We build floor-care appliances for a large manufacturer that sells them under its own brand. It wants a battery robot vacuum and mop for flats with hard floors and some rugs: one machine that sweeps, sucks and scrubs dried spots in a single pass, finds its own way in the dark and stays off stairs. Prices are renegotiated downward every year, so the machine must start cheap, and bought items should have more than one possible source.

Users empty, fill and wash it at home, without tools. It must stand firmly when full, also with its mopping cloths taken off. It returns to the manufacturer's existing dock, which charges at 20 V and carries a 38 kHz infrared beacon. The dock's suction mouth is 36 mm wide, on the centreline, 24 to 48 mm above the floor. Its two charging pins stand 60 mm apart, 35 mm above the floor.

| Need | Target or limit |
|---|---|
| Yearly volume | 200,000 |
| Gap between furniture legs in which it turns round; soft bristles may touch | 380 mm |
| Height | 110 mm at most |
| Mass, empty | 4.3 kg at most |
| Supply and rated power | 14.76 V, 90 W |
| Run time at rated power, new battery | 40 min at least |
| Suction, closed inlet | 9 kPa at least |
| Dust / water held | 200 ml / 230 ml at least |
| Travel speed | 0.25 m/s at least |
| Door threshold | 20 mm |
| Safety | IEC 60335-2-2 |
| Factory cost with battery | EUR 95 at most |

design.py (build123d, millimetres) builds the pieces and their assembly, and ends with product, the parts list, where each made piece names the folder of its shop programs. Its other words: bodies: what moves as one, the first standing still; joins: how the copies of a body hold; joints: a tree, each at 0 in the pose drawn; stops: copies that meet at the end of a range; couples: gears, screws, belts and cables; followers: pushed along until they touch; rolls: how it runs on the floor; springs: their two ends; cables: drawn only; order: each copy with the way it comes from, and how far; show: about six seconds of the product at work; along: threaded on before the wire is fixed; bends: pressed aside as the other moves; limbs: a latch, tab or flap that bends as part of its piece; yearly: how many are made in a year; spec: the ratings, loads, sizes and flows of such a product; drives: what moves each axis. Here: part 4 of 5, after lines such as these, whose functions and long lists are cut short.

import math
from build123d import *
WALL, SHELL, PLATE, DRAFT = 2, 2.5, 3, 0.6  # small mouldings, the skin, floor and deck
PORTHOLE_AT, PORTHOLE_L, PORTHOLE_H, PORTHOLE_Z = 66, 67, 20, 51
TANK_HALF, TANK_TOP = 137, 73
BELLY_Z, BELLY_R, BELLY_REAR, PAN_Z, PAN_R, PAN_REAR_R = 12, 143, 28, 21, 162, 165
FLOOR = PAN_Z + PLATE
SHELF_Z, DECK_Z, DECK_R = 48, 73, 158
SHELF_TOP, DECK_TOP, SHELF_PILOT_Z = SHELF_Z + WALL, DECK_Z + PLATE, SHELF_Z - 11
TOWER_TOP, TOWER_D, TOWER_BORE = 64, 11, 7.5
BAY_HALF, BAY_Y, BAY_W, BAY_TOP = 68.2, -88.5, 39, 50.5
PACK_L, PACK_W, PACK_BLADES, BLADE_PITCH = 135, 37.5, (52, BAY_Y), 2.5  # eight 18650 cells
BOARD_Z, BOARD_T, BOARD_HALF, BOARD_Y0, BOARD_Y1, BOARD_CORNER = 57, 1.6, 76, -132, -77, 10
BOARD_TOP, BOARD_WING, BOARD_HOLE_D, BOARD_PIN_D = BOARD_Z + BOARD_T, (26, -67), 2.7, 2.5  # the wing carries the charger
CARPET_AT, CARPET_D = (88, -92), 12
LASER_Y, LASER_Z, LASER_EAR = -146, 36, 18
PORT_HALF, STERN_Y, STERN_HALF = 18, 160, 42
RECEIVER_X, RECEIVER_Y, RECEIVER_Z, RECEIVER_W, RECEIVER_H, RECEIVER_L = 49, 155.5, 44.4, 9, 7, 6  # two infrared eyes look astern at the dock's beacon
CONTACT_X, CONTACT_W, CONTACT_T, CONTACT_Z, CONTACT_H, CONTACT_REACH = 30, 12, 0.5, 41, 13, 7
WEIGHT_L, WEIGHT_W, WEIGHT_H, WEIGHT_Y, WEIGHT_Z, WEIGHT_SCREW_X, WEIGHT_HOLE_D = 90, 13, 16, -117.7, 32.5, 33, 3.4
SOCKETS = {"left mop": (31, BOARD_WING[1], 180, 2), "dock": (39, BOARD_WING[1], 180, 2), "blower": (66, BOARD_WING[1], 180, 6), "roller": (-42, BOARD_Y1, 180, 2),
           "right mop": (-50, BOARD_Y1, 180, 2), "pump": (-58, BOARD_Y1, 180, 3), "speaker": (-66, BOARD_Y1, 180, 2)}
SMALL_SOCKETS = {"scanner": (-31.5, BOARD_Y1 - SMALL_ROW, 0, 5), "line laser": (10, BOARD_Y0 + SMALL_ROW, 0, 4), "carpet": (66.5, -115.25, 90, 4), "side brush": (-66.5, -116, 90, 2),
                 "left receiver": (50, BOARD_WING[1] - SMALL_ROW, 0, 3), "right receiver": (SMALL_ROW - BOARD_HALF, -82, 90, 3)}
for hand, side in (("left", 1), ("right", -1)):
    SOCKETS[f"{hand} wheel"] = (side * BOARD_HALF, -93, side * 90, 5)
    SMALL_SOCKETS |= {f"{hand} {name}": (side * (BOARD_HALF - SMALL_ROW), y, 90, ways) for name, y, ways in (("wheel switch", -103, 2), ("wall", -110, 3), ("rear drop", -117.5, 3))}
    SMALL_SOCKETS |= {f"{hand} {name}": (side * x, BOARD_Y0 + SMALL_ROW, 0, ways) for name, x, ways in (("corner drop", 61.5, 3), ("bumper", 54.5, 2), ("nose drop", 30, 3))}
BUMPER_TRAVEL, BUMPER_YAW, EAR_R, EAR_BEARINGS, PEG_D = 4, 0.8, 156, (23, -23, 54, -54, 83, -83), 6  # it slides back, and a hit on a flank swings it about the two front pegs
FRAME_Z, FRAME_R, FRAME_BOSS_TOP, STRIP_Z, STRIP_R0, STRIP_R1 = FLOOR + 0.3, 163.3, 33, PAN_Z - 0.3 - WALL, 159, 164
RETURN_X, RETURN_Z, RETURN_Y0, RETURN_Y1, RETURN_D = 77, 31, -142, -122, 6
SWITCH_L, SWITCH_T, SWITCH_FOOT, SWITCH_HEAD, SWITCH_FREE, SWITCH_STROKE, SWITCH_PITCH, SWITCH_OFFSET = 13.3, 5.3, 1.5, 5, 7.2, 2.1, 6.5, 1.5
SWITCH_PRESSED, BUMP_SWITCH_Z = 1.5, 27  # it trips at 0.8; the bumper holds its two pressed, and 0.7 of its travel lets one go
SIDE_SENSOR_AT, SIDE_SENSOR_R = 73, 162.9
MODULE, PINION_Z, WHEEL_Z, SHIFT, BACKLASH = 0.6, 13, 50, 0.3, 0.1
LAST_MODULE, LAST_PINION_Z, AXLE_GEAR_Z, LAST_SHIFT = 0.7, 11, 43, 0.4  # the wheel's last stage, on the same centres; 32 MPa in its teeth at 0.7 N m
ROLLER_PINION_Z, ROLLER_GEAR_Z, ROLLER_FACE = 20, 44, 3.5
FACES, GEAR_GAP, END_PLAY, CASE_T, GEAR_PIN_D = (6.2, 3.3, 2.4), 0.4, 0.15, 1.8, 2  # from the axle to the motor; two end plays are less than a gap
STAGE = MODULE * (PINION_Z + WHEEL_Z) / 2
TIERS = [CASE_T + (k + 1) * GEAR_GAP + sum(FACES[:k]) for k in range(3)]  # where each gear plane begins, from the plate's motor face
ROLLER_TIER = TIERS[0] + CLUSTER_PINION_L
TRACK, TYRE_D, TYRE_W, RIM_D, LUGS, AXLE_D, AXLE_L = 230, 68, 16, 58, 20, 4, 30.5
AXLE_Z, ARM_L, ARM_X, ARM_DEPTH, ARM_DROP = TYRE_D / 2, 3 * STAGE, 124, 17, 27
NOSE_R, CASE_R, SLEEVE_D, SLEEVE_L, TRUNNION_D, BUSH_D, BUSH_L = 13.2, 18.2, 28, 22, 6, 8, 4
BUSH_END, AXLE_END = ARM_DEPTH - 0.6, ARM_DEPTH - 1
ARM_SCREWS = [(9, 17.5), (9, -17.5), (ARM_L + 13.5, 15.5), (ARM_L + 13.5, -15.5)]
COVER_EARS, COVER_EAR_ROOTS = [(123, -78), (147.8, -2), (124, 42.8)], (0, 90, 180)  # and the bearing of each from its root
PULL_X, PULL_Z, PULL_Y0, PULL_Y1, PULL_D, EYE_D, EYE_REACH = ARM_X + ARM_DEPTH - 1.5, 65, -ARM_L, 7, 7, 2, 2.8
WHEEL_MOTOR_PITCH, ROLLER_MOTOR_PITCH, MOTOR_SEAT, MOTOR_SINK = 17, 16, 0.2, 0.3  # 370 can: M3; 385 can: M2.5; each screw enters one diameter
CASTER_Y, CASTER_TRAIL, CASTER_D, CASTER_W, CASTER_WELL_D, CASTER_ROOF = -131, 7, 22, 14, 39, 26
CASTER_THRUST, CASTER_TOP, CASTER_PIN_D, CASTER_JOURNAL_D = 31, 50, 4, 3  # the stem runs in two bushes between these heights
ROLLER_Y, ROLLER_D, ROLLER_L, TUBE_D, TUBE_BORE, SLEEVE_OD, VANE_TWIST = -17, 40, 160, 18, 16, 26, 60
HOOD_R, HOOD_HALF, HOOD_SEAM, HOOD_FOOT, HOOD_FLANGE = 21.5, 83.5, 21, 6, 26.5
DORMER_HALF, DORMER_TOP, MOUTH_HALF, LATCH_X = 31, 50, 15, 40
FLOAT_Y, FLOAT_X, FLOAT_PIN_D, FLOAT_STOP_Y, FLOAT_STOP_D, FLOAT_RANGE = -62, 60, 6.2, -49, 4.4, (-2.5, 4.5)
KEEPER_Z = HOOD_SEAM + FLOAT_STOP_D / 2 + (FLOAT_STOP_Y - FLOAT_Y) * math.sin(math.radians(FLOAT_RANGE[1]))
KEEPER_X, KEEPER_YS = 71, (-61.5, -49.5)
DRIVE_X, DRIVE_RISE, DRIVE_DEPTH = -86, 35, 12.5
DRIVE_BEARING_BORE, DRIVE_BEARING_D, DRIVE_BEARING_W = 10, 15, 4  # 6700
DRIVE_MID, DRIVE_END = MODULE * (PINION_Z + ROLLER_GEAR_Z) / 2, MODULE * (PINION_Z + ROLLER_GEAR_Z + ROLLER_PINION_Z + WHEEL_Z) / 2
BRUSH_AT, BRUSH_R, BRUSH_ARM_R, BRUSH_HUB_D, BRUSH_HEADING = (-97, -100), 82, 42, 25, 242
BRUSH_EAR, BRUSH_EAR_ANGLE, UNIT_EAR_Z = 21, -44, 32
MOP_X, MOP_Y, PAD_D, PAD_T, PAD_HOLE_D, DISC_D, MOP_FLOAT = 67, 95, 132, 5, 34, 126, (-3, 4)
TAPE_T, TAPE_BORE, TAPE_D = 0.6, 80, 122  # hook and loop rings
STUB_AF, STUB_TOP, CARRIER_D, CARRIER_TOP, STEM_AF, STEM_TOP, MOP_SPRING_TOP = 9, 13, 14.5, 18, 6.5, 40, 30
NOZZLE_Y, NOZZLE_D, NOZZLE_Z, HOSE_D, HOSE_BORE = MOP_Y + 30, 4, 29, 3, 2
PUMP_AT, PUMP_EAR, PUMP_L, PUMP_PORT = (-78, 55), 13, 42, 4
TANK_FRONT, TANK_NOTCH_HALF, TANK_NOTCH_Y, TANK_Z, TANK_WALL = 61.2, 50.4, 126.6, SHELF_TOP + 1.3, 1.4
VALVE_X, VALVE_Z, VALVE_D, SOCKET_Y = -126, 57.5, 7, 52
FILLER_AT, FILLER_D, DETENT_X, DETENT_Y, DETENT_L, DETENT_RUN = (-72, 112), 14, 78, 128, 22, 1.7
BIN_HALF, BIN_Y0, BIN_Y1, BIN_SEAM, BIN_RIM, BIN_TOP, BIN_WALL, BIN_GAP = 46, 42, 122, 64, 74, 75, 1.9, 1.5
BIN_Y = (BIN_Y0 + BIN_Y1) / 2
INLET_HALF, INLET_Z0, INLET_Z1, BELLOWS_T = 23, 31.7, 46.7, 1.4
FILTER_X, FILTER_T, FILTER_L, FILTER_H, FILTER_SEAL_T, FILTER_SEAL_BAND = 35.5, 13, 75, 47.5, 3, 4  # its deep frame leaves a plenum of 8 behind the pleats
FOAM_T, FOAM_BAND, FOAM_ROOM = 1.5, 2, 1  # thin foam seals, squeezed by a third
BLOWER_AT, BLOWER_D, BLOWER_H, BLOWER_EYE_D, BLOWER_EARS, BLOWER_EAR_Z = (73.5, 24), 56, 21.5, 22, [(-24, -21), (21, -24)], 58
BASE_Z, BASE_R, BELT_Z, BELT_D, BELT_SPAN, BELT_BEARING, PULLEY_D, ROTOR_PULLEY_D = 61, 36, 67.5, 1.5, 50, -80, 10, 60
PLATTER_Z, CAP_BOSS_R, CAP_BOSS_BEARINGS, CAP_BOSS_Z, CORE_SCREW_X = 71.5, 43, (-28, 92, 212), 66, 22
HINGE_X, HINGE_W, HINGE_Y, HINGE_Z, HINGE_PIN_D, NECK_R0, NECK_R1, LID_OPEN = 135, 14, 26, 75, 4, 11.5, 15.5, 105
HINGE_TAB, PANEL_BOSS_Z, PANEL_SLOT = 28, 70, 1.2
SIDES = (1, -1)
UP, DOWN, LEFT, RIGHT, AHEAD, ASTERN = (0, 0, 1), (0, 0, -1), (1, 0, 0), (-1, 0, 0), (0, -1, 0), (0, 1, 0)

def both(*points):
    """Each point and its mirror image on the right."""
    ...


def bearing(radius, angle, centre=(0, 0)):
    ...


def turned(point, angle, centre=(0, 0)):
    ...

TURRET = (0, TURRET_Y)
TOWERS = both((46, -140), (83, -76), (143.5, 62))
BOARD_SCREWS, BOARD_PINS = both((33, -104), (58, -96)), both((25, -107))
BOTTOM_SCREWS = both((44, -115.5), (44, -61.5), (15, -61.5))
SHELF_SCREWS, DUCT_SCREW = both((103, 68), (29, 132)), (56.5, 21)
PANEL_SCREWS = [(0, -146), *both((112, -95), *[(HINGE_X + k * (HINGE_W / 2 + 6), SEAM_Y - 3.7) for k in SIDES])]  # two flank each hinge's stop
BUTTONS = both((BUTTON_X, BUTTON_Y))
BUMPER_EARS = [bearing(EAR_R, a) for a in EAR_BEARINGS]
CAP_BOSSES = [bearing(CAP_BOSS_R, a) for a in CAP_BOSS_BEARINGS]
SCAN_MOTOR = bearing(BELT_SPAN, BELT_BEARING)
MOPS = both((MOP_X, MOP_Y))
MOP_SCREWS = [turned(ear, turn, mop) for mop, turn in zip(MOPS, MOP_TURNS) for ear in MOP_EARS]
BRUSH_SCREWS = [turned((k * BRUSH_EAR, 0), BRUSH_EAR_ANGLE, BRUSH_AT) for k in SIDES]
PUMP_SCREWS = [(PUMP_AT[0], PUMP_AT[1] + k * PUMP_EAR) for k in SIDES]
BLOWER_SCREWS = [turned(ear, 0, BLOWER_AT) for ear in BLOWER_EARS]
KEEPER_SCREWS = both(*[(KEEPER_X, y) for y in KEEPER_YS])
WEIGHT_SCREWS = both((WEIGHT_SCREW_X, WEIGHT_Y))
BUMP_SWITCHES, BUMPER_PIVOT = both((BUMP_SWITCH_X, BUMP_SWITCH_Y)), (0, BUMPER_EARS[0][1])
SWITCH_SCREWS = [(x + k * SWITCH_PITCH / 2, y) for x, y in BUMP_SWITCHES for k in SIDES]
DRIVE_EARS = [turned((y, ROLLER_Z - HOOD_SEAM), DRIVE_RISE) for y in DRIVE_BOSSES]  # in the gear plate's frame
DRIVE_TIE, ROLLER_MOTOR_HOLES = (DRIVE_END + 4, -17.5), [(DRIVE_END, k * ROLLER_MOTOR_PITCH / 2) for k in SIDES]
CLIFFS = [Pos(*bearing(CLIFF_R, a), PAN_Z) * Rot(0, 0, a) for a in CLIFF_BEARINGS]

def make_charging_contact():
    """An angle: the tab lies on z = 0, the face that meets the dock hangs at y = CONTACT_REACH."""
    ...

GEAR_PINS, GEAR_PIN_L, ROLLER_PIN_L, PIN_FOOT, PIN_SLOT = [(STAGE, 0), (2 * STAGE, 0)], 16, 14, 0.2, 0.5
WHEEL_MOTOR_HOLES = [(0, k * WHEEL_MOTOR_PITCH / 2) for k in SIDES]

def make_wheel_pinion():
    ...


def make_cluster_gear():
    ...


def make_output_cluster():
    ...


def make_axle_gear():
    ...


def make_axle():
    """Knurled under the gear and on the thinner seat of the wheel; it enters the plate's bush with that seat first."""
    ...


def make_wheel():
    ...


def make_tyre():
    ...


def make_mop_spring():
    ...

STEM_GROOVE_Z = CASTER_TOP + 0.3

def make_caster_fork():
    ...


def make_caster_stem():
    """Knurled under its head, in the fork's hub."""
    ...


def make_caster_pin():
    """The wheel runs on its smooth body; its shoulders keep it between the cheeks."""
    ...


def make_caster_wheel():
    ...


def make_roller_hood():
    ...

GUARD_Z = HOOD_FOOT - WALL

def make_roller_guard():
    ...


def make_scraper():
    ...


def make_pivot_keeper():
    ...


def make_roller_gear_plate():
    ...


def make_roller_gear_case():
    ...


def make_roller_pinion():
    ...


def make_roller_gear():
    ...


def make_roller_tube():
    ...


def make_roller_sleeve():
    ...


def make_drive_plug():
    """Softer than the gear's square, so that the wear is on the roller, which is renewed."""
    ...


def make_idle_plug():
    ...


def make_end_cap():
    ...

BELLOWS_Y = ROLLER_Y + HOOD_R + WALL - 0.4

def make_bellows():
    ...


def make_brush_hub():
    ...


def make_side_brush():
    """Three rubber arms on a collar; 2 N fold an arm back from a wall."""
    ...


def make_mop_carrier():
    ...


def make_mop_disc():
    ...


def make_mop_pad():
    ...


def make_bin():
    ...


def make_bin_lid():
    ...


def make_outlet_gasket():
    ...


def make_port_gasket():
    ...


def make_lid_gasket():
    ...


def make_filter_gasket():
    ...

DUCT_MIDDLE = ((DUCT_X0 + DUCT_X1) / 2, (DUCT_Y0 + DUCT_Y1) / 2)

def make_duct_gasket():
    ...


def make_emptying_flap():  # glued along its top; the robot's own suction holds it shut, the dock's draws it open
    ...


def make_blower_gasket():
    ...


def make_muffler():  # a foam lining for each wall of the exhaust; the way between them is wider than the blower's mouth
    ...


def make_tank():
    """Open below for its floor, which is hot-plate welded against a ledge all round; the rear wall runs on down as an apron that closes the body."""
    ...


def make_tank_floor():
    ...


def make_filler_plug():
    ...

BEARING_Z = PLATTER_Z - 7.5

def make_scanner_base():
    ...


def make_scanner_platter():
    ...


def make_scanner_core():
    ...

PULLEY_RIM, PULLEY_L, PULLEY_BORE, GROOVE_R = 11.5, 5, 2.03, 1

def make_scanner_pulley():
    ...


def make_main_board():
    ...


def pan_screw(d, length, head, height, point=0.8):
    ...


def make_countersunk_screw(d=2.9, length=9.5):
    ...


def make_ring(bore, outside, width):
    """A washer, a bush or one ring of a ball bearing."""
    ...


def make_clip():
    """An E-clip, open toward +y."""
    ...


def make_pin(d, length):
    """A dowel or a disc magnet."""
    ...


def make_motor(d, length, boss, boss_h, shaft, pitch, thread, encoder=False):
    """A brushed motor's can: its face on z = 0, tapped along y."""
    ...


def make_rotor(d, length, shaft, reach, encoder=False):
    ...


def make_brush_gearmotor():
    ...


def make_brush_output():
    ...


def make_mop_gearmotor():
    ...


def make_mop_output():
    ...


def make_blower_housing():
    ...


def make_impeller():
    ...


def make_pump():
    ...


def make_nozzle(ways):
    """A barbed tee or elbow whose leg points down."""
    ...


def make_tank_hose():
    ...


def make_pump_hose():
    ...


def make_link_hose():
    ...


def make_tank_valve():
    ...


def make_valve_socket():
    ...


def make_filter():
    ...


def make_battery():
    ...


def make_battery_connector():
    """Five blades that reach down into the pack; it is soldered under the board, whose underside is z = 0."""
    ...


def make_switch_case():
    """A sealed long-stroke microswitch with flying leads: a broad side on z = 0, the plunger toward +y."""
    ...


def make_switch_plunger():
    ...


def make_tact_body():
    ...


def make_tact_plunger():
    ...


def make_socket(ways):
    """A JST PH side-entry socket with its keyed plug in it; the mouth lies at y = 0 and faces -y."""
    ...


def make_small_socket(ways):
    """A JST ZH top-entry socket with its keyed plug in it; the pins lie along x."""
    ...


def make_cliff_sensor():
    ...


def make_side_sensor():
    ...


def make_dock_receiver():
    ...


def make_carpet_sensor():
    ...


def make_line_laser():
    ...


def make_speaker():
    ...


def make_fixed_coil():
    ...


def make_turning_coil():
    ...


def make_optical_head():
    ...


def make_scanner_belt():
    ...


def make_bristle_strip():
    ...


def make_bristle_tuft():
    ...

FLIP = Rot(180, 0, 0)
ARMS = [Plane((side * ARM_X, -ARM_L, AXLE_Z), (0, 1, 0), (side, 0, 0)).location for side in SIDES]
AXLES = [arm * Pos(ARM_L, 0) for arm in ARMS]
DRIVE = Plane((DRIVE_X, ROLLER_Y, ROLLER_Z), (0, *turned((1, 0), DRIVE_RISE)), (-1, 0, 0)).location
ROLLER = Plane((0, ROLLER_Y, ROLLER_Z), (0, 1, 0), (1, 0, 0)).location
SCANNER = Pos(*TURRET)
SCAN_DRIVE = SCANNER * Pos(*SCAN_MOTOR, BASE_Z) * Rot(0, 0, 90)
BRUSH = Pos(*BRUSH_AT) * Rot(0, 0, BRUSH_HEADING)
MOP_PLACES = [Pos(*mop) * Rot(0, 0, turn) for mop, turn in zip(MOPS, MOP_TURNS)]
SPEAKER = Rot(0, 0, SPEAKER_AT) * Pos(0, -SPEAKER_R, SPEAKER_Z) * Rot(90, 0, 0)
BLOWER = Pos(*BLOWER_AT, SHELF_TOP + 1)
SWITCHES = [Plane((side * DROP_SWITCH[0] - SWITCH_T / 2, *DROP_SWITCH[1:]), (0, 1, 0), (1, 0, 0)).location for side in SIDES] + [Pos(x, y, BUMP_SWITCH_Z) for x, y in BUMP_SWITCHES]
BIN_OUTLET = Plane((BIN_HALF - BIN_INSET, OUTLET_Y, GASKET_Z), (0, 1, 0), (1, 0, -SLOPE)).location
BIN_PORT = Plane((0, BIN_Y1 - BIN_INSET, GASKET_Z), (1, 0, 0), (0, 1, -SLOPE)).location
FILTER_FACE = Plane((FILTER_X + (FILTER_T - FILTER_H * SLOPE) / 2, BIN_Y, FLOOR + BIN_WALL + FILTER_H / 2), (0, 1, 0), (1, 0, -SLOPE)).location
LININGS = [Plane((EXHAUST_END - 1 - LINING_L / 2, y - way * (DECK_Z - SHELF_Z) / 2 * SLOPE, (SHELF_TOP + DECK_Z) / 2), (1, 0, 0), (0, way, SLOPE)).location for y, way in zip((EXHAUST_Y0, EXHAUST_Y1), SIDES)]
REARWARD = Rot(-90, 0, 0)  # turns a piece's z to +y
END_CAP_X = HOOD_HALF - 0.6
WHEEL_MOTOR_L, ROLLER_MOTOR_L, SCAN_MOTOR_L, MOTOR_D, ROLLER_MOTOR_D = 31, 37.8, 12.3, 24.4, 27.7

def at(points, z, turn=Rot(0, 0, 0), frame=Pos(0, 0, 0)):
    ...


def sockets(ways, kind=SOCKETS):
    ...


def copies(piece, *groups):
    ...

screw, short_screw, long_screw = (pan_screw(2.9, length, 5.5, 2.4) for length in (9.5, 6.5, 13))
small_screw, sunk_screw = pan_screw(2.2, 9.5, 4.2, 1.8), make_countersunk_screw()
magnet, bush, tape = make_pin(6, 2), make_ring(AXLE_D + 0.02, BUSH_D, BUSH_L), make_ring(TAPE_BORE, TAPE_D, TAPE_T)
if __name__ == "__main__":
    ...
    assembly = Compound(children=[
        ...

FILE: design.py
        *copies(make_wheel_pinion(), [arm * Pos(0, 0, TIERS[2] - 0.5) for arm in ARMS]),  # Wheel pinion
        *copies(make_cluster_gear(), [arm * Pos(*GEAR_PINS[0], TIERS[2] + FACES[2]) * FLIP for arm in ARMS], [DRIVE * Pos(DRIVE_MID, 0, ROLLER_TIER + FACES[2]) * FLIP]),  # Cluster gear
        *copies(make_output_cluster(), [arm * Pos(*GEAR_PINS[1], TIERS[1] + FACES[1]) * FLIP for arm in ARMS]),  # Output cluster
        *copies(make_pin(GEAR_PIN_D, GEAR_PIN_L), [arm * Pos(*pin, PIN_FOOT) for pin in GEAR_PINS for arm in ARMS]),  # Gear pin
        *copies(make_axle_gear(), [axle * Pos(0, 0, TIERS[0]) for axle in AXLES]),  # Axle gear
        *copies(make_axle(), [axle * Pos(0, 0, AXLE_END - AXLE_L) for axle in AXLES]),  # Axle
        *copies(bush, [axle * Pos(0, 0, z - BUSH_L) for z in (CASE_T, BUSH_END) for axle in AXLES]),  # Axle bush
        *copies(make_wheel(), [axle * Pos(0, 0, TRACK / 2 - ARM_X) for axle in AXLES]),  # Wheel
        *copies(make_tyre(), [axle * Pos(0, 0, TRACK / 2 - ARM_X) for axle in AXLES]),  # Tyre
        Pos(0, CASTER_Y) * make_caster_fork(),  # Caster fork-1
        Pos(0, CASTER_Y + CASTER_TRAIL, CASTER_D / 2) * Plane.YZ.location * make_caster_wheel(),  # Caster wheel-1
        Pos(0, CASTER_Y + CASTER_TRAIL, CASTER_D / 2) * Plane.YZ.location * make_caster_pin(),  # Caster pin-1
        Pos(0, CASTER_Y) * make_caster_stem(),  # Caster stem-1
        *copies(bush, [Pos(0, CASTER_Y, z) for z in (CASTER_THRUST, CASTER_TOP - BUSH_L)]),  # Caster bush
        Pos(0, CASTER_Y, STEM_GROOVE_Z + 0.025) * make_clip(),  # Caster clip-1
        make_roller_hood(),  # Roller hood-1
        make_roller_guard(),  # Roller guard-1
        Pos(0, ROLLER_Y + MOUTH_HALF + 0.5, GUARD_Z) * make_scraper(),  # Scraper-1
        *copies(make_pivot_keeper(), [Pos(side * KEEPER_X, sum(KEEPER_YS) / 2, KEEPER_Z) * Rot(0, 0, 90 - 90 * side) for side in SIDES]),  # Pivot keeper
        DRIVE * make_roller_gear_plate(),  # Roller gear plate-1
        DRIVE * make_roller_gear_case(),  # Roller gear case-1
        DRIVE * Pos(DRIVE_END, 0) * make_motor(ROLLER_MOTOR_D, ROLLER_MOTOR_L, 10, 2, 2.3, ROLLER_MOTOR_PITCH, 2.5),  # Roller motor-1
        DRIVE * Pos(DRIVE_END, 0) * make_rotor(ROLLER_MOTOR_D, ROLLER_MOTOR_L, 2.3, 10),  # Roller rotor-1
        DRIVE * Pos(DRIVE_END, 0, ROLLER_TIER) * make_roller_pinion(),  # Roller pinion-1
        DRIVE * Pos(DRIVE_MID, 0, PIN_FOOT) * make_pin(GEAR_PIN_D, ROLLER_PIN_L),  # Roller gear pin-1
        DRIVE * Pos(0, 0, TIERS[0]) * make_roller_gear(),  # Roller gear-1
        DRIVE * Pos(0, 0, CASE_T - DRIVE_BEARING_W) * make_ring(DRIVE_BEARING_BORE, 12.4, DRIVE_BEARING_W),  # Drive bearing inner-1
        DRIVE * Pos(0, 0, CASE_T - DRIVE_BEARING_W) * make_ring(12.5, DRIVE_BEARING_D, DRIVE_BEARING_W),  # Drive bearing outer-1
        ROLLER * make_roller_tube(),  # Roller tube-1
        ROLLER * make_roller_sleeve(),  # Roller sleeve-1
        *copies(make_bristle_strip(), [ROLLER * Rot(0, 0, 60 + 120 * k - VANE_TWIST / 2) for k in range(3)]),  # Bristle strip
        DRIVE * Pos(0, 0, ROLLER_L / 2 + WALL + DRIVE_X) * FLIP * make_drive_plug(),  # Drive plug-1
        ROLLER * Pos(0, 0, ROLLER_L / 2 + WALL) * FLIP * make_idle_plug(),  # Idle plug-1
        ROLLER * Pos(0, 0, END_CAP_X + 3 - 12) * make_pin(3, 12),  # Idle pin-1
        ROLLER * Pos(0, 0, END_CAP_X) * make_ring(3, 4.3, 3),  # Idle bearing inner-1
        ROLLER * Pos(0, 0, END_CAP_X) * make_ring(4.4, 7, 3),  # Idle bearing outer-1
        ROLLER * Pos(0, 0, END_CAP_X) * make_end_cap(),  # End cap-1
        Pos(0, BELLOWS_Y, (INLET_Z0 + INLET_Z1) / 2) * REARWARD * make_bellows(),  # Bellows-1
        Pos(*BRUSH_AT, FLOOR) * Rot(0, 0, BRUSH_EAR_ANGLE) * make_brush_gearmotor(),  # Brush gearmotor-1
        BRUSH * Pos(0, 0, FLOOR) * make_brush_output(),  # Brush output-1
        BRUSH * make_brush_hub(),  # Brush hub-1
        BRUSH * make_side_brush(),  # Side brush-1
        *copies(make_bristle_tuft(), [BRUSH * Rot(0, 0, 120 * k) for k in range(3)]),  # Bristle tuft
        *copies(make_mop_gearmotor(), [mop * Pos(0, 0, FLOOR) for mop in MOP_PLACES]),  # Mop gearmotor
        *copies(make_mop_output(), at(MOPS, FLOOR)),  # Mop output
        *copies(make_mop_spring(), at(MOPS, CARRIER_TOP)),  # Mop spring
        *copies(make_mop_carrier(), at(MOPS, 0)),  # Mop carrier
        *copies(make_mop_disc(), at(MOPS, 0)),  # Mop disc
        *copies(make_mop_pad(), at(MOPS, 0)),  # Mop pad
        *copies(tape, at(MOPS, PAD_T - TAPE_T)),  # Hook ring
        *copies(tape, at(MOPS, PAD_T - 2 * TAPE_T)),  # Loop ring
        *copies(magnet, at(MOPS, STUB_TOP), at(MOPS, STUB_TOP - 2)),  # Magnet
        make_bin(),  # Bin-1
        make_bin_lid(),  # Bin lid-1
        Pos(FILTER_X, BIN_Y, FLOOR + BIN_WALL) * make_filter(),  # Filter-1
        FILTER_FACE * make_filter_gasket(),  # Filter gasket-1
        Pos(0, BIN_Y, BIN_TOP - FOAM_T) * make_lid_gasket(),  # Lid gasket-1
        Pos(*DUCT_MIDDLE, SHELF_Z - FOAM_ROOM) * make_duct_gasket(),  # Duct gasket-1
        BIN_OUTLET * make_outlet_gasket(),  # Outlet gasket-1
        BIN_PORT * make_port_gasket(),  # Port gasket-1
        BIN_PORT * make_emptying_flap(),  # Emptying flap-1
        Pos(*BLOWER_AT, SHELF_TOP - 0.25) * make_blower_gasket(),  # Blower gasket-1
        BLOWER * make_blower_housing(),  # Blower-1
        BLOWER * make_impeller(),  # Impeller-1
        *copies(make_muffler(), LININGS),  # Muffler
        make_tank(),  # Tank-1
        make_tank_floor(),  # Tank floor-1
        Pos(*FILLER_AT, TANK_TOP - 2.6) * make_filler_plug(),  # Filler plug-1
        Pos(VALVE_X, TANK_FRONT + 0.08, VALVE_Z) * Rot(90, 0, 0) * make_tank_valve(),  # Tank valve-1
        Pos(VALVE_X, SOCKET_Y, SHELF_TOP) * make_valve_socket(),  # Valve socket-1
        Pos(*PUMP_AT, FLOOR) * make_pump(),  # Pump-1
        Pos(MOP_X, NOZZLE_Y, PAN_Z) * make_nozzle(1),  # Water elbow-1
        Pos(-MOP_X, NOZZLE_Y, PAN_Z) * make_nozzle(2),  # Water tee-1
        make_tank_hose(),  # Tank hose-1
        make_pump_hose(),  # Pump hose-1
        make_link_hose(),  # Link hose-1
        SCANNER * make_scanner_base(),  # Scanner base-1
        SCANNER * make_scanner_platter(),  # Scanner platter-1
        SCANNER * make_scanner_core(),  # Scanner core-1
        SCANNER * Pos(0, 0, PLATTER_Z + CASE_T) * make_optical_head(),  # Optical head-1
        SCANNER * Pos(0, 0, BEARING_Z) * make_ring(20, 23.8, 7),  # Scanner bearing inner-1
        SCANNER * Pos(0, 0, BEARING_Z) * make_ring(23.9, 32, 7),  # Scanner bearing outer-1
        SCANNER * Pos(0, 0, BASE_Z) * make_fixed_coil(),  # Fixed coil-1
        SCANNER * Pos(0, 0, BASE_Z + 2.5) * make_turning_coil(),  # Turning coil-1
        SCAN_DRIVE * make_motor(MOTOR_D, SCAN_MOTOR_L, 6, 1.2, 2, 17, 2),  # Scanner motor-1
        SCAN_DRIVE * make_rotor(MOTOR_D, SCAN_MOTOR_L, 2, 8),  # Scanner rotor-1
        SCANNER * Pos(*SCAN_MOTOR, BELT_Z - PULLEY_L / 2) * make_scanner_pulley(),  # Scanner pulley-1
        SCANNER * Pos(0, 0, BELT_Z) * Rot(0, 0, BELT_BEARING - 90) * make_scanner_belt(),  # Scanner belt-1
        Pos(0, 0, BOARD_Z) * make_main_board(),  # Main board-1
        *copies(make_tact_body(), at(BUTTONS, BOARD_TOP)),  # Button switch
        *copies(make_tact_plunger(), at(BUTTONS, BOARD_TOP)),  # Button plunger
        *copies(make_socket(2), sockets(2)),  # Two-way socket
        *copies(make_socket(3), sockets(3)),  # Three-way socket
        *copies(make_socket(5), sockets(5)),  # Five-way socket
        *copies(make_socket(6), sockets(6)),  # Six-way socket
        *copies(make_small_socket(2), sockets(2, SMALL_SOCKETS)),  # Small two-way socket
        *copies(make_small_socket(3), sockets(3, SMALL_SOCKETS)),  # Small three-way socket
        *copies(make_small_socket(4), sockets(4, SMALL_SOCKETS)),  # Small four-way socket
        *copies(make_small_socket(5), sockets(5, SMALL_SOCKETS)),  # Small five-way socket
        Pos(0, BAY_Y, BELLY_Z) * make_battery(),  # Battery-1
        Pos(*PACK_BLADES, BOARD_Z) * make_battery_connector(),  # Battery connector-1
        *copies(make_charging_contact(), at(both((CONTACT_X, STERN_Y - CONTACT_REACH)), CONTACT_Z)),  # Charging contact
        *copies(make_switch_case(), SWITCHES),  # Microswitch
        *copies(make_switch_plunger(), SWITCHES[:2], [switch * Pos(0, -SWITCH_PRESSED) for switch in SWITCHES[2:]]),  # Microswitch plunger
        *copies(make_cliff_sensor(), CLIFFS),  # Drop sensor
        *copies(make_side_sensor(), [Rot(0, 0, side * SIDE_SENSOR_AT) * Pos(0, -SIDE_SENSOR_R, PORTHOLE_Z) * REARWARD for side in SIDES]),  # Side sensor
        *copies(make_dock_receiver(), at(both((RECEIVER_X, RECEIVER_Y)), RECEIVER_Z, REARWARD)),  # Dock receiver
        Pos(*CARPET_AT, BELLY_Z) * make_carpet_sensor(),  # Carpet sensor-1
        Pos(0, LASER_Y, LASER_Z) * make_line_laser(),  # Line laser-1
        SPEAKER * make_speaker(),  # Speaker-1
        *copies(screw, at(TOWERS, TOWER_TOP - WALL, FLIP)),  # Deep screw
        *copies(screw, at(PANEL_SCREWS, PANEL_BOSS_Z - WALL, FLIP)),  # Panel screw
        *copies(screw, at(both(*COVER_EARS), AXLE_Z + PLATE)),  # Wheel cover screw
        *copies(screw, at(KEEPER_SCREWS, KEEPER_Z + PLATE)),  # Keeper screw
        *copies(screw, at(MOP_SCREWS + PUMP_SCREWS + BRUSH_SCREWS, UNIT_EAR_Z + WALL), at(both((LASER_EAR, LASER_Y)), LASER_Z + WALL)),  # Unit screw
        *copies(screw, at(BLOWER_SCREWS, BLOWER_EAR_Z + WALL)),  # Blower screw
        *copies(screw, at(MOPS, STEM_TOP + 0.8)),  # Stem screw
        *copies(make_ring(4.3, 9, 0.8), at(MOPS, STEM_TOP)),  # Stem washer
        *copies(make_countersunk_screw(length=13), at(BUMPER_EARS, STRIP_Z, FLIP)),  # Strip screw
        *copies(long_screw, at(CAP_BOSSES, BASE_Z, FLIP, SCANNER)),  # Turret screw
        *copies(pan_screw(2.9, 25, 5.5, 2.4), at(WEIGHT_SCREWS, WEIGHT_Z + WEIGHT_H)),  # Weight screw
        *copies(pan_screw(2.5, 6.5, 4.8, 2.1), at(BOARD_SCREWS, BOARD_TOP)),  # Board screw
        *copies(pan_screw(1.8, 9.5, 3.4, 1.5), at(SWITCH_SCREWS, BUMP_SWITCH_Z + SWITCH_T)),  # Switch screw
        *copies(short_screw, at(both((CONTACT_X, STERN_Y - CONTACT_REACH)), CONTACT_Z + CONTACT_T)),  # Contact screw
        BRUSH * Pos(0, 0, 12) * FLIP * screw,  # Brush screw-1
        *copies(sunk_screw, at(BOTTOM_SCREWS, BELLY_Z - SHELL, FLIP)),  # Bottom screw
        *copies(sunk_screw, at([*SHELF_SCREWS, DUCT_SCREW], SHELF_TOP)),  # Shelf screw
        *copies(small_screw, *[at(ARM_SCREWS, 0, FLIP, arm) for arm in ARMS]),  # Arm screw
        *copies(small_screw, at([*DRIVE_EARS, DRIVE_TIE], CASE_T + WALL, frame=DRIVE)),  # Gear case screw
        *copies(small_screw, at(both((CORE_SCREW_X, 0)), PLATTER_Z, FLIP, SCANNER)),  # Core screw
        *copies(pan_screw(3, 5, 5.6, 2.4, 0.15), *[at(WHEEL_MOTOR_HOLES, CASE_T + MOTOR_SEAT, frame=arm) for arm in ARMS]),  # Wheel motor screw
        *copies(pan_screw(2.5, 4, 5, 2.1, 0.15), at(ROLLER_MOTOR_HOLES, CASE_T - MOTOR_SINK, frame=DRIVE)),  # Roller motor screw
        *copies(pan_screw(2, 4, 4, 1.6, 0.15), at([(0, 8.5), (0, -8.5)], WALL, frame=SCAN_DRIVE)),  # Scanner motor screw
    ])


# ---------------------------------------------------------------- product

GREY, TOP_GREY, LID_GREY, COPPER, BLACK, SMOKE, WHITE = "#58585a plastic", "#858282 plastic", "#8c847a plastic", "#e58466 plastic", "#1c1c1e plastic", "#14110e plastic", "#ecebe4 plastic"
HANDS = [(1, 1, "left"), (2, -1, "right")]  # copy number, sign of x, name


def made(material, finish, *names, **more):
    return {name: {"folder": name.lower().replace(" ", "_"), "material": material, "finish": finish, **more} for name in names}


def bought(what, *names, **more):
    return {name: {"bought": what, **more} for name in names}


def unit(what, material, finish, **grams):
    return {name.replace("_", " "): {"bought": what, "material": material, "finish": finish, "grams": mass} for name, mass in grams.items()}


def countersunk(length, *names):
    return bought(f"countersunk thread-forming screw 2.9 x {length}, ISO 7050", *names, material="steel", finish="zinc steel", grams=round(0.047 * length, 2),
                  threads=[{"male": True, "d": 2.9, "pitch": -1.1, "from": [0, 0, -1.4], "to": [0, 0, -length]}])


def tapped(d, pitch, span):
    return [{"male": False, "d": d, "pitch": pitch, "from": [0, k * span / 2, 0], "to": [0, k * span / 2, -3.5]} for k in SIDES]


def named(name, *numbers):
    return [f"{name}-{k}" for k in numbers]


def span(name, first, last):
    return named(name, *range(first, last + 1))


def put(names, way=None, travel=40, **more):
    return {"put": [names] if isinstance(names, str) else names, **({"from": way, "travel": travel} if way else {}), **more}


def joint(name, on, point, axis, kind="hinge", **more):
    return {"name": name, "type": kind, "on": on, "moves": name, "at": list(point), "axis": axis, **more}


def mesh(follows, drive, ratio, *between):
    return {"follows": follows, "drive": drive, "ratio": -ratio, "between": list(between)}


def spot(place):
    return [round(v, 3) for v in place.position]


pieces = {
    **made("ABS", GREY, "Bumper"),
    **made("PC-ABS V0", GREY, "Top shell"),
    **made("PC-ABS V0", BLACK, "Chassis", "Bottom cover", "Shelf"),
    **made("ABS", TOP_GREY, "Front panel", "Turret cap", "Button"),
    **made("ABS", LID_GREY, "Lid"),
    **made("ABS", COPPER, "Trim", "Scanner core"),
    **made("PC", SMOKE, "Front window", "Left window", "Right window"),
    **made("PC", BLACK, "Lid hinge"),
    **made("ABS", BLACK, "Bumper frame", "Bumper strip", "Left arm case", "Right arm case", "Left wheel cover", "Right wheel cover",
           "Roller hood", "Roller guard", "Roller gear plate", "Roller gear case", "Scanner base", "Scanner platter", "Mop disc", "Drive plug", "Channel roof"),
    **made("ABS", "clear", "Bin", "Bin lid"),
    **made("ABS", "#35505a plastic", "Tank", "Tank floor"),
    **made("acetal (POM)", WHITE, "Cluster gear", "Output cluster"),
    **made("acetal (POM)", BLACK, "Arm plate", "Caster wheel", "Pivot keeper", "End cap"),
    **made("PA6", WHITE, "Wheel pinion", "Axle gear", "Roller pinion", "Roller gear", "Mop carrier"),
    **made("PA6", BLACK, "Wheel", "Caster fork", "Idle plug"),
    **made("PA6", GREY, "Brush hub"),
    **made("TPU", "#58585a rubber", "Side brush"),

    **made("TPU", "black rubber", "Tyre"),
    **made("rubber NBR", "black rubber", "Bellows", "Scraper", "Emptying flap"),
    **made("rubber NBR", "#d9663f rubber", "Roller sleeve"),
    **made("silicone", "grey rubber", "Filler plug"),
    **made("foam", "black foam", "Outlet gasket", "Port gasket", "Filter gasket", "Lid gasket", "Duct gasket", "Blower gasket", "Muffler"),
    **made("fabric", "#b9c0c8 felt", "Mop pad"),  # microfibre; it peels off for washing
    **made("aluminium 6063-T6", "aluminium", "Roller tube"),
    **made("stainless steel 304", "stainless steel", "Axle", "Caster stem", "Caster pin", "Mop spring"),
    **made("spring steel", "zinc steel", "Wheel spring", "Bumper spring"),
    **made("mild steel S235", "zinc steel", "Counterweight"),
    **made("brass C260", "nickel", "Charging contact"),
    **made("brass C360", "brass", "Scanner pulley"),
    **made("FR4", "green", "Main board"),
    **unit("brushed DC motor 370, 14.4 V, 6000 rpm, 4.7 mN m, knurled shaft 14 long, with eight-pole Hall encoder", "steel", "zinc steel", Wheel_motor=44, Wheel_rotor=18),
    **unit("brushed DC motor 385, 14.4 V, 11000 rpm, 8 mN m, knurled shaft 10 long", "steel", "zinc steel", Roller_motor=52, Roller_rotor=24),
    **unit("brushed DC motor 300, 5 V, 4000 rpm, 0.6 mN m", "steel", "zinc steel", Scanner_motor=16, Scanner_rotor=6),
    **unit("spur gear motor for a side brush, 14.4 V, 50:1, 180 rpm, 0.03 N m", "acetal", BLACK, Brush_gearmotor=58, Brush_output=3),
    **unit("worm gear motor for a mop, 14.4 V, 40:1, 170 rpm, 0.12 N m, hollow output with lip seals", "acetal", BLACK, Mop_gearmotor=105, Mop_output=6),
    **unit("brushless motor with centrifugal fan, 14.4 V 50 W, 51000 rpm, 10 kPa, with driver and speed output", "PBT", BLACK, Blower=175, Impeller=25),
    **unit("scanner link: concentric power coils and optical data link with index, 5 V", "ferrite and copper", "copper", Fixed_coil=12, Turning_coil=5),
    **unit("laser triangulation head, 5 V 1 W, 8 m", "PC and FR4", BLACK, Optical_head=28),
    **unit("line laser obstacle module, 5 V 0.5 W", "PC", BLACK, Line_laser=14),
    **unit("infrared drop sensor module, 3.3 V", "PC", SMOKE, Drop_sensor=2),
    **unit("infrared wall sensor module, 3.3 V", "PC", SMOKE, Side_sensor=1.5),
    **unit("infrared dock receiver module, 38 kHz, 3.3 V", "PC", SMOKE, Dock_receiver=0.6),
    **unit("ultrasonic carpet sensor 300 kHz, 5 V", "aluminium", "aluminium", Carpet_sensor=3),
    **unit("voice loudspeaker, 28 mm, 8 ohm 1 W", "zinc steel", "zinc steel", Speaker=5.5),
    **unit("sealed long-stroke microswitch 13.3 x 6.5 x 5.3, 1 A, trips at 0.8 of 2.1 mm, with leads", "PBT", BLACK, Microswitch=0.7, Microswitch_plunger=0.01),
    **unit("sealed tact switch, 6 mm square, 7 high, for surface mounting", "PA6", BLACK, Button_switch=0.25, Button_plunger=0.06),
    **unit("lithium-ion pack 4S2P 18650, 14.76 V 4800 mAh, with protection board and thermistor", "lithium-ion cells in PVC sleeve", "#2a6fb5 plastic", Battery=400),
    **unit("five-way blade connector for a battery, board-mounted, 2.5 mm pitch, 7 A a blade", "PA6", BLACK, Battery_connector=1.5),
    **unit("micro diaphragm water pump 5 V 1 W, 10 ml/min", "PP and steel", WHITE, Pump=30),
    **unit("spring check valve with weld flange, for a 7 mm hole", "ABS", WHITE, Tank_valve=1),
    **unit("elbow socket with seal and opening pin for the check valve", "ABS", WHITE, Valve_socket=2),
    **unit("barbed tee for hose of 2 mm bore, with a 0.5 mm metering jet in its leg", "ABS", WHITE, Water_tee=0.3),
    **unit("barbed elbow for hose of 2 mm bore, with a 0.5 mm metering jet in its leg", "ABS", WHITE, Water_elbow=0.2),
    **unit("washable pleated filter E10, 75 x 47.5 x 13", "polyester in a PP frame", WHITE, Filter=12),
    **unit("sintered bronze bush 4 x 8 x 4", "sintered bronze", "bronze", Axle_bush=1, Caster_bush=1),
    **unit("low-profile hook-and-loop fastener, a pair of rings 80 x 122", "PA6", WHITE, Hook_ring=1.8, Loop_ring=1.2),
    **bought("round drive belt 1.5 mm, endless, 210 long", "Scanner belt", material="silicone", finish="black rubber", grams=0.5, flexible=True),
    **bought("silicone hose 2 x 3, cut to length", "Tank hose", "Pump hose", "Link hose", material="silicone", finish="white rubber", flexible=True),
    **bought("nylon bristle strip on a dovetail foot, 7 mm trim", "Bristle strip", material="PA6", finish=BLACK, grams=1.2, flexible=True),
    **bought("nylon bristle tuft, 55 mm", "Bristle tuft", material="PA6", finish="#3c3c3e plastic", grams=0.3, flexible=True),
    **unit("sealed ball bearing 6700, 10 x 15 x 4", "steel", "steel", Drive_bearing_inner=0.9, Drive_bearing_outer=1),
    **bought("BEARING 683", "Idle bearing inner", "Idle bearing outer"),
    **bought("BEARING 6804", "Scanner bearing inner", "Scanner bearing outer"),
    **bought("ISO2338 2x16", "Gear pin"), **bought("ISO2338 2x14", "Roller gear pin"),
    **unit("grooved pin 3 x 12, ISO 8741", "steel", "zinc steel", Idle_pin=0.7),
    **bought("MAGNET 6x2", "Magnet"), **bought("MAGNET 8x1.5", "Lid magnet"), **bought("ISO7089 M4", "Stem washer"), **bought("DIN6799 3.2", "Caster clip"),
    **bought("TAPPING 2.9x9.5", "Deep screw", "Panel screw", "Wheel cover screw", "Keeper screw", "Unit screw", "Blower screw", "Stem screw", "Brush screw"),
    **bought("TAPPING 2.9x13", "Turret screw"), **bought("TAPPING 2.9x6.5", "Contact screw"), **bought("TAPPING 2.5x6.5", "Board screw"), **bought("TAPPING 1.8x9.5", "Switch screw"),
    **bought("TAPPING 2.2x9.5", "Arm screw", "Gear case screw", "Core screw"), **bought("TAPPING 2.9x25", "Weight screw"),
    **countersunk(9.5, "Bottom screw", "Shelf screw"), **countersunk(13, "Strip screw"),
    **bought("ISO7045 M3x5", "Wheel motor screw"), **bought("ISO7045 M2.5x4", "Roller motor screw"), **bought("ISO7045 M2x4", "Scanner motor screw"),  # all with a locking patch
}
SOCKET_NAMES = {2: "Two-way socket", 3: "Three-way socket", 5: "Five-way socket", 6: "Six-way socket"}
SMALL_NAMES = {2: "Small two-way socket", 3: "Small three-way socket", 4: "Small four-way socket", 5: "Small five-way socket"}
for ways, name in SOCKET_NAMES.items():
    pieces |= bought(f"JST PH side-entry connector S{ways}B-PH-K with its plug, 2 A a pin", name, material="PA6", finish=WHITE, grams=0.15 * ways)
for ways, name in SMALL_NAMES.items():
    pieces |= bought(f"JST ZH top-entry connector B{ways}B-ZR with its plug, 1 A a pin", name, material="PA6", finish=WHITE, grams=round(0.06 * ways, 2))
board_sockets = [copy for names, kind in ((SOCKET_NAMES, SOCKETS), (SMALL_NAMES, SMALL_SOCKETS)) for ways, name in names.items() for copy in span(name, 1, len(sockets(ways, kind)))]
pieces["Wheel motor"]["threads"] = tapped(3, 0.5, WHEEL_MOTOR_PITCH)
pieces["Roller motor"]["threads"] = tapped(2.5, 0.45, ROLLER_MOTOR_PITCH)
pieces["Scanner motor"]["threads"] = tapped(2, 0.4, 17)

bodies = {
    "frame": ["Chassis-1"],
    "bumper": ["Bumper-1", "Trim-1", "Front window-1", "Bumper frame-1", "Bumper strip-1", "Left window-1", "Right window-1", *named("Side sensor", 1, 2), *span("Strip screw", 1, 6)],
    "lid": ["Lid-1", "Lid magnet-1", *named("Lid hinge", 1, 2)],
    "bin": ["Bin-1", "Bin lid-1", "Filter-1", "Filter gasket-1", "Lid gasket-1", "Outlet gasket-1", "Port gasket-1", "Emptying flap-1"],
    "tank": ["Tank-1", "Tank floor-1", "Tank valve-1", "Filler plug-1"],
    "caster": ["Caster fork-1", "Caster pin-1", "Caster stem-1", "Caster clip-1"],
    "caster wheel": ["Caster wheel-1"],
    "roller float": ["Roller hood-1", "Roller guard-1", "Scraper-1", "Roller gear plate-1", "Roller gear case-1", "Roller motor-1", "Roller gear pin-1", "Drive bearing outer-1",
                     "Idle bearing outer-1", "End cap-1", *span("Gear case screw", 1, 3), *named("Roller motor screw", 1, 2)],
    "roller": ["Roller tube-1", "Roller sleeve-1", *span("Bristle strip", 1, 3), "Drive plug-1", "Idle plug-1", "Idle pin-1", "Idle bearing inner-1", "Roller gear-1", "Drive bearing inner-1"],
    "roller cluster": ["Cluster gear-3"],
    "roller rotor": ["Roller rotor-1", "Roller pinion-1"],
    "side brush": ["Brush output-1", "Brush hub-1", "Side brush-1", *span("Bristle tuft", 1, 3), "Brush screw-1"],
    "blower": ["Impeller-1"],
    "scanner": ["Scanner platter-1", "Scanner core-1", "Optical head-1", "Scanner bearing outer-1", "Turning coil-1", *named("Core screw", 1, 2)],
    "scanner rotor": ["Scanner rotor-1", "Scanner pulley-1"],
}
BUMPER_SWUNG = round(BUMPER_EARS[0][0] * math.radians(BUMPER_YAW), 2)  # so far back is its middle when it has swung about one front peg
joints = [
    joint("bumper", "frame", (*BUMPER_PIVOT, PAN_Z + 1), ASTERN, "turn-slide", about=UP, range={"slide": [0, BUMPER_TRAVEL], "turn": [-BUMPER_YAW, BUMPER_YAW]}, after={"bumper.slide": BUMPER_SWUNG}),
    joint("lid", "frame", (0, HINGE_Y, HINGE_Z), LEFT, range=[0, LID_OPEN], holds_by="hand"),
    joint("bin", "frame", (0, BIN_Y, SHELF_Z), UP, "slide", range=[0, 60], comes_out=True, holds_by="hand", after={"lid": LID_OPEN}),
    joint("tank", "frame", (0, DETENT_Y, TANK_Z), ASTERN, "slide", range=[0, 70], comes_out=True, holds_by=["Tank floor-1", "Shelf-1"]),
    joint("caster", "frame", (0, CASTER_Y, (CASTER_THRUST + CASTER_TOP) / 2), UP),
    joint("caster wheel", "caster", (0, CASTER_Y + CASTER_TRAIL, CASTER_D / 2), LEFT),
    joint("roller float", "frame", (0, FLOAT_Y, HOOD_SEAM), LEFT, range=list(FLOAT_RANGE), holds_by="load", lifted=True),
    joint("roller", "roller float", spot(ROLLER), LEFT),
    joint("roller cluster", "roller float", spot(DRIVE * Pos(DRIVE_MID, 0, ROLLER_TIER)), LEFT),
    joint("roller rotor", "roller float", spot(DRIVE * Pos(DRIVE_END, 0)), LEFT),
    joint("side brush", "frame", (*BRUSH_AT, FLOOR), UP),
    joint("blower", "frame", (*BLOWER_AT, DECK_Z - 5), UP),
    joint("scanner", "frame", (*TURRET, BELT_Z), UP),
    joint("scanner rotor", "frame", spot(SCAN_DRIVE), UP),
]
stops = [{"joint": "bumper.slide", "at": end, "between": ["Bumper strip-1", "Chassis-1"]} for end in (0, BUMPER_TRAVEL)]
stops += [{"joint": "lid", "at": 0, "between": ["Lid-1", "Top shell-1"]}, {"joint": "lid", "at": LID_OPEN, "between": ["Lid hinge-1", "Front panel-1"]}, {"joint": "bin", "at": 0, "between": ["Bin-1", "Chassis-1"]},
          {"joint": "tank", "at": 0, "between": ["Tank-1", "Shelf-1"]}]
stops += [{"joint": "roller float", "at": end, "between": ["Roller hood-1", other]} for end, other in zip(FLOAT_RANGE, ("Chassis-1", "Pivot keeper-1"))]
couples = [
    mesh("roller cluster", "roller", ROLLER_GEAR_Z / PINION_Z, "Cluster gear-3", "Roller gear-1"),
    mesh("roller rotor", "roller cluster", WHEEL_Z / ROLLER_PINION_Z, "Roller pinion-1", "Cluster gear-3"),
    {"follows": "scanner rotor", "drive": "scanner", "between": ["Scanner pulley-1", "Scanner platter-1"], "belt": "Scanner belt-1"},
]
drives = [
    {"joint": "roller", "by": ["Roller motor-1", "Roller rotor-1"], "rated": 0.055, "peak": 0.2, "speed": 6600},
    {"joint": "side brush", "by": ["Brush gearmotor-1", "Brush output-1"], "rated": 0.03, "peak": 0.1, "speed": 1080},
    {"joint": "blower", "by": ["Blower-1", "Impeller-1"], "rated": 0.0075, "peak": 0.012, "speed": 306000},
    {"joint": "scanner", "by": ["Scanner motor-1", "Scanner rotor-1"], "rated": 0.003, "peak": 0.01, "speed": 1800},
]
joins = [
    *[[part, "Bumper-1", "weld"] for part in ("Front window-1", "Left window-1", "Right window-1", "Bumper frame-1", "Trim-1")],
    *[[part, "Chassis-1", "snap"] for part in (*span("Drop sensor", 1, 6), *named("Microswitch", 1, 2))],
    *[[part, "Chassis-1", "glue"] for part in ("Water tee-1", "Water elbow-1", "Speaker-1", "Carpet sensor-1", "Duct gasket-1", "Channel roof-1", *named("Dock receiver", 1, 2))],
    *[[part, "Shelf-1", "glue"] for part in ("Valve socket-1", *named("Muffler", 1, 2), "Blower gasket-1")], ["Lid magnet-1", "Lid-1", "glue"], ["Lid magnet-2", "Top shell-1", "glue"],
    ["Caster pin-1", "Caster fork-1", "snap"], ["Caster stem-1", "Caster fork-1", "press"], ["Caster clip-1", "Caster stem-1", "snap"], *[[f"Caster bush-{k}", "Chassis-1", "press"] for k in (1, 2)],
    ["Roller guard-1", "Roller hood-1", "snap"], ["Scraper-1", "Roller guard-1", "glue"], ["Roller gear pin-1", "Roller gear case-1", "press"], ["Roller pinion-1", "Roller rotor-1", "press"],
    ["Drive bearing outer-1", "Roller gear plate-1", "glue"], ["Roller gear-1", "Drive bearing inner-1", "press"], ["Idle bearing outer-1", "End cap-1", "press"],
    ["Idle pin-1", "Idle bearing inner-1", "press"], ["Idle pin-1", "Idle plug-1", "press"],
    ["Drive plug-1", "Roller tube-1", "glue"], ["Idle plug-1", "Roller tube-1", "glue"], ["Roller sleeve-1", "Roller tube-1", "overmould"],
    *[[f"Bristle strip-{k}", "Roller sleeve-1", "glue"] for k in (1, 2, 3)],  # besides the dovetail
    *[["Side brush-1", insert, "overmould"] for insert in ("Brush hub-1", *span("Bristle tuft", 1, 3))],
    ["Filter gasket-1", "Filter-1", "glue"], ["Lid gasket-1", "Bin lid-1", "glue"], ["Bin lid-1", "Bin-1", "snap"], *[[part, "Bin-1", "glue"] for part in ("Outlet gasket-1", "Port gasket-1", "Emptying flap-1")],
    ["Tank floor-1", "Tank-1", "weld"], ["Tank valve-1", "Tank-1", "weld"], ["Filler plug-1", "Tank-1", "press"],
    *[[f"{hose} hose-1", barb, "press"] for hose, barbs in (("Tank", ("Valve socket-1", "Pump-1")), ("Pump", ("Pump-1", "Water tee-1")), ("Link", ("Water tee-1", "Water elbow-1"))) for barb in barbs],
    ["Scanner bearing inner-1", "Scanner base-1", "glue"], ["Fixed coil-1", "Scanner base-1", "glue"], ["Scanner bearing outer-1", "Scanner platter-1", "glue"],
    ["Turning coil-1", "Scanner platter-1", "glue"], ["Scanner pulley-1", "Scanner rotor-1", "glue"],
    *[[socket, "Main board-1", "solder"] for socket in (*board_sockets, "Battery connector-1")],
]
springs, followers, limbs, modules = [], [], [], []
for n, side, hand in HANDS:
    arm, wheel, first, second, rotor, mop, mop_pad = (f"{hand} {part}" for part in ("arm", "wheel", "first cluster", "second cluster", "rotor", "mop", "mop float"))
    case, cover, plate, axle = f"{hand.title()} arm case-1", f"{hand.title()} wheel cover-1", f"Arm plate-{n}", f"Axle-{n}"
    arm_screws, motor_screws, pins = span("Arm screw", 4 * n - 3, 4 * n), named("Wheel motor screw", 2 * n - 1, 2 * n), named("Gear pin", n, n + 2)
    outboard, inboard, place, button = [side, 0, 0], [-side, 0, 0], ARMS[n - 1], ("home button", "start button")[n - 1]
    bodies |= {
        arm: [plate, case, f"Wheel motor-{n}", *pins, *named("Axle bush", n, n + 2), *arm_screws, *motor_screws],
        wheel: [f"Wheel-{n}", f"Tyre-{n}", axle, f"Axle gear-{n}"], first: [f"Cluster gear-{n}"], second: [f"Output cluster-{n}"], rotor: [f"Wheel rotor-{n}", f"Wheel pinion-{n}"],
        mop: [f"Mop output-{n}", f"Mop spring-{n}"],
        mop_pad: [f"Mop carrier-{n}", f"Mop disc-{n}", f"Mop pad-{n}", f"Hook ring-{n}", f"Loop ring-{n}", *named("Magnet", n, n + 2), f"Stem washer-{n}", f"Stem screw-{n}"],
        button: [f"Button-{n}", f"Button plunger-{n}"], f"{hand} wheel switch": [f"Microswitch plunger-{n}"], f"{hand} bumper switch": [f"Microswitch plunger-{n + 2}"],
    }
    joints += [
        joint(arm, "frame", spot(place), LEFT, range=[-ARM_DROP, 0], holds_by="load", lifted=True),
        *[joint(name, arm, spot(place * Pos(k * STAGE, 0, TIERS[1])), LEFT) for k, name in enumerate((rotor, first, second, wheel))],
        joint(mop, "frame", (*MOPS[n - 1], MOP_SPRING_TOP), UP),
        joint(mop_pad, mop, (*MOPS[n - 1], MOP_SPRING_TOP), UP, "slide", range=list(MOP_FLOAT), holds_by="load", lifted=True),
        joint(button, "frame", (*BUTTONS[n - 1], BOARD_TOP + 3), DOWN, "slide", range=[0, 0.25]),
        *[joint(f"{hand} {what} switch", "frame", spot(SWITCHES[k] * Pos(-SWITCH_OFFSET, SWITCH_HEAD, SWITCH_T / 2)), way, "slide", range=[-held, SWITCH_STROKE - held])
          for what, k, way, held in (("wheel", n - 1, DOWN, 0), ("bumper", n + 1, AHEAD, SWITCH_PRESSED))],
    ]
    stops += [{"joint": arm, "at": 0, "between": [case, cover]}, {"joint": arm, "at": -ARM_DROP, "between": [case, "Chassis-1"]},
              {"joint": mop_pad, "at": MOP_FLOAT[0], "between": [f"Stem washer-{n}", f"Mop output-{n}"]}, {"joint": mop_pad, "at": MOP_FLOAT[1], "between": [f"Mop carrier-{n}", f"Mop output-{n}"]}]
    couples += [mesh(second, wheel, AXLE_GEAR_Z / LAST_PINION_Z, f"Output cluster-{n}", f"Axle gear-{n}"), mesh(first, second, WHEEL_Z / PINION_Z, f"Cluster gear-{n}", f"Output cluster-{n}"),
                mesh(rotor, first, WHEEL_Z / PINION_Z, f"Wheel pinion-{n}", f"Cluster gear-{n}")]
    followers += [{"joint": f"{hand} wheel switch", "between": [f"Microswitch plunger-{n}", case], "toward": -1},
                  {"joint": f"{hand} bumper switch", "between": [f"Microswitch plunger-{n + 2}", "Bumper frame-1"], "toward": -1},
                  {"joint": f"{hand} tank catch", "between": [f"{hand} tank catch", "Tank floor-1"], "toward": -1}]
    limbs += [{"name": f"{hand} tank catch", "of": "Shelf-1", "at": [side * DETENT_X, DETENT_Y - DETENT_L, SHELF_Z + WALL / 2], "axis": RIGHT, "range": [0, 3.5],
               "box": [[side * DETENT_X - 5.5, DETENT_Y - DETENT_L, SHELF_Z - 0.5], [side * DETENT_X + 5.5, DETENT_Y + 3.5, TANK_Z + 0.5]]}]
    drives += [{"joint": wheel, "by": [f"Wheel motor-{n}", f"Wheel rotor-{n}"], "rated": 0.2, "peak": 0.7, "speed": 510},
               {"joint": mop, "by": [f"Mop gearmotor-{n}", f"Mop output-{n}"], "rated": 0.12, "peak": 0.35, "speed": 1020}]
    springs += [{"copy": f"Wheel spring-{n}", "from": [arm, [side * PULL_X, PULL_Y0, PULL_Z]], "to": ["frame", [side * PULL_X, PULL_Y1, PULL_Z]]},
                {"copy": f"Bumper spring-{n}", "from": ["bumper", [side * RETURN_X, RETURN_Y0, RETURN_Z]], "to": ["frame", [side * RETURN_X, RETURN_Y1, RETURN_Z]]},
                {"copy": f"Mop spring-{n}", "from": [mop_pad, [*MOPS[n - 1], CARRIER_TOP]], "to": [mop, [*MOPS[n - 1], MOP_SPRING_TOP]]}]
    joins += [*[[part, seat_in, "press"] for k, seat_in in ((n, plate), (n + 2, case)) for part in (f"Gear pin-{k}", f"Axle bush-{k}")], [f"Wheel pinion-{n}", f"Wheel rotor-{n}", "press"],
              [f"Axle gear-{n}", axle, "press"], [f"Wheel-{n}", axle, "press"], [f"Tyre-{n}", f"Wheel-{n}", "overmould"], [f"Lid hinge-{n}", "Lid-1", "weld"],
              [f"Side sensor-{n}", f"{hand.title()} window-1", "glue"], [f"Button switch-{n}", "Main board-1", "solder"], [f"Button-{n}", f"Button plunger-{n}", "press"],
              [f"Magnet-{n}", f"Mop carrier-{n}", "glue"], [f"Magnet-{n + 2}", f"Mop disc-{n}", "glue"], [f"Magnet-{n}", f"Magnet-{n + 2}", "magnet"],
              [f"Hook ring-{n}", f"Mop disc-{n}", "glue"], [f"Loop ring-{n}", f"Mop pad-{n}", "sew"]]
    modules += [
        {"group": f"{hand} road wheel", "steps": [put(f"Wheel-{n}"), put(f"Tyre-{n}", outboard)]},  # it is moulded in place
        {"group": f"{hand} case", "steps": [put(case), put(f"Axle bush-{n + 2}", inboard)]},
        {"group": f"{hand} axle", "steps": [put(axle), put(f"Axle gear-{n}", outboard)]},
        {"group": f"{hand} wheel module", "steps": [
            put(plate), put([f"Axle bush-{n}", *pins], outboard), put([f"Wheel motor-{n}", f"Wheel rotor-{n}"], inboard, 45), put(motor_screws, outboard), put(f"Wheel pinion-{n}", outboard),
            put(f"@{hand} axle", outboard), put(f"Output cluster-{n}", outboard), put(f"Cluster gear-{n}", outboard), put(f"@{hand} case", outboard),
            put(arm_screws, inboard), put(f"@{hand} road wheel", inboard)]},
        {"group": f"{hand} carrier", "steps": [put(f"Mop carrier-{n}"), put(f"Magnet-{n}", DOWN), put(f"Mop spring-{n}", UP)]},
        {"group": f"{hand} cloth", "steps": [put(f"Mop pad-{n}"), put(f"Loop ring-{n}", UP)]},
        {"group": f"{hand} mop pad", "steps": [put(f"Mop disc-{n}"), put(f"Magnet-{n + 2}", UP), put(f"Hook ring-{n}", DOWN), put(f"@{hand} cloth", DOWN)]},
    ]

INWARD = [[*bearing(-1, side * SIDE_SENSOR_AT), 0] for side in SIDES]
order = [
    *modules,
    {"group": "caster roller", "steps": [put("Caster wheel-1"), put("Caster pin-1", LEFT)]},
    {"group": "caster unit", "steps": [put("Caster fork-1"), put("Caster stem-1", DOWN), put("@caster roller", DOWN)]},
    {"group": "brush roller", "steps": [  # the sleeve is moulded in place
        put("Roller tube-1"), put("Roller sleeve-1", LEFT, 170), *[put(f"Bristle strip-{k + 1}", [0, *turned((1, 0), 60 + 120 * k)]) for k in range(3)], put("Drive plug-1", RIGHT),
        put("Idle plug-1", LEFT), put("Idle pin-1", LEFT), put(["Idle bearing inner-1", "Idle bearing outer-1"], LEFT), put("End cap-1", LEFT)]},
    {"group": "roller drive", "steps": [
        put("Roller gear plate-1"), put(["Drive bearing inner-1", "Drive bearing outer-1"], LEFT), put("Roller gear pin-1", RIGHT), put(["Roller motor-1", "Roller rotor-1"], LEFT),
        put(named("Roller motor screw", 1, 2), RIGHT), put(["Roller pinion-1", "Roller gear-1"], RIGHT), put("Cluster gear-3", RIGHT), put("Roller gear case-1", RIGHT), put("Gear case screw-3", RIGHT)]},
    {"group": "guard", "steps": [put("Roller guard-1"), put("Scraper-1", DOWN)]},
    {"group": "roller module", "steps": [put("Roller hood-1"), put("@brush roller", DOWN), put("@roller drive", RIGHT, 50), put(named("Gear case screw", 1, 2), RIGHT), put("Bellows-1", ASTERN)]},
    {"group": "scanner head", "steps": [
        put("Scanner platter-1"), put("Turning coil-1", DOWN), put("Optical head-1", UP), put("Scanner core-1", UP), put(named("Core screw", 1, 2), DOWN),
        put(["Scanner bearing inner-1", "Scanner bearing outer-1"], DOWN)]},
    {"group": "scanner unit", "steps": [
        put("Scanner base-1"), put("Fixed coil-1", DOWN), put(["Scanner motor-1", "Scanner rotor-1"], DOWN), put(named("Scanner motor screw", 1, 2), UP), put("Scanner pulley-1", UP),
        put("@scanner head", UP), put("Scanner belt-1", in_place="wound")]},  # the endless belt is stretched over the core
    {"group": "hinged lid", "steps": [put("Lid-1"), put([*named("Lid hinge", 1, 2), "Lid magnet-1"], DOWN)]},
    {"group": "top", "steps": [
        put("Top shell-1"), put(["Turret cap-1", "Lid magnet-2"], UP), put("@scanner unit", DOWN, 80), put(span("Turret screw", 1, 3), DOWN, 60), put("@hinged lid", UP),
        put("Front panel-1", UP), put(span("Panel screw", 1, len(PANEL_SCREWS)), DOWN, 60)]},
    {"group": "bumper unit", "steps": [
        put("Bumper-1"), put("Bumper frame-1", DOWN), put("Front window-1", ASTERN, path=[[0, 6, 0], [0, 0, 12], [0, 40, 0]]), put("Left window-1", RIGHT), put("Right window-1", LEFT),
        *[put(f"Side sensor-{n}", INWARD[n - 1]) for n in (1, 2)], put("Trim-1", AHEAD, 180)]},
    {"group": "board", "steps": [put("Main board-1"), put(board_sockets, UP), put("Battery connector-1", DOWN),
                                 *[put([f"Button switch-{n}", f"Button plunger-{n}"], UP) for n in (1, 2)], put(named("Button", 1, 2), UP)]},
    {"group": "sealed filter", "steps": [put("Filter-1"), put("Filter gasket-1", LEFT)]},
    {"group": "sealed bin lid", "steps": [put("Bin lid-1"), put("Lid gasket-1", DOWN)]},
    {"group": "dust bin", "steps": [put("Bin-1"), put("Outlet gasket-1", LEFT), put(["Port gasket-1", "Emptying flap-1"], ASTERN), put("@sealed filter", UP, 60), put("@sealed bin lid", UP)]},
    {"group": "water tank", "steps": [put("Tank-1"), put("Tank floor-1", DOWN), put("Tank valve-1", AHEAD), put("Filler plug-1", UP)]},
    {"group": "brush", "steps": [put("Brush hub-1"), put("Side brush-1", UP), put(span("Bristle tuft", 1, 3), DOWN)]},  # the arms are moulded in place
    put("Chassis-1"),
    put([*span("Drop sensor", 1, 6), "Carpet sensor-1", "Water tee-1", "Water elbow-1", *named("Charging contact", 1, 2)], UP, 60), put(named("Contact screw", 1, 2), UP),
    put(["Speaker-1", "Channel roof-1", *named("Dock receiver", 1, 2)], UP),
    *[put([f"Microswitch-{k}", f"Microswitch plunger-{k}"], UP) for k in range(1, 5)], put(span("Switch screw", 1, 4), UP),
    put("Caster bush-1", DOWN), put("Caster bush-2", UP), put("@caster unit", DOWN, 50), put("Caster clip-1", AHEAD, 10),
    put("Counterweight-1", UP), put(named("Weight screw", 1, 2), UP),
    put("@roller module", UP, 70), put(named("Pivot keeper", 1, 2), UP, 50), put(span("Keeper screw", 1, 4), UP, 50), put("@guard", DOWN),
    *[put(f"@{hand} wheel module", UP, 70) for _, _, hand in HANDS], put(["Left wheel cover-1", "Right wheel cover-1"], UP), put(span("Wheel cover screw", 1, 6), UP),
    put(named("Wheel spring", 1, 2), UP),
    put(["Brush gearmotor-1", "Brush output-1"], UP, 60), *[put([f"Mop gearmotor-{n}", f"Mop output-{n}"], UP) for n in (1, 2)], put(["Pump-1", "Line laser-1"], UP), put(span("Unit screw", 1, 10), UP),
    *[put(f"@{hand} carrier", DOWN) for _, _, hand in HANDS], put(named("Stem washer", 1, 2), UP), put(named("Stem screw", 1, 2), UP),
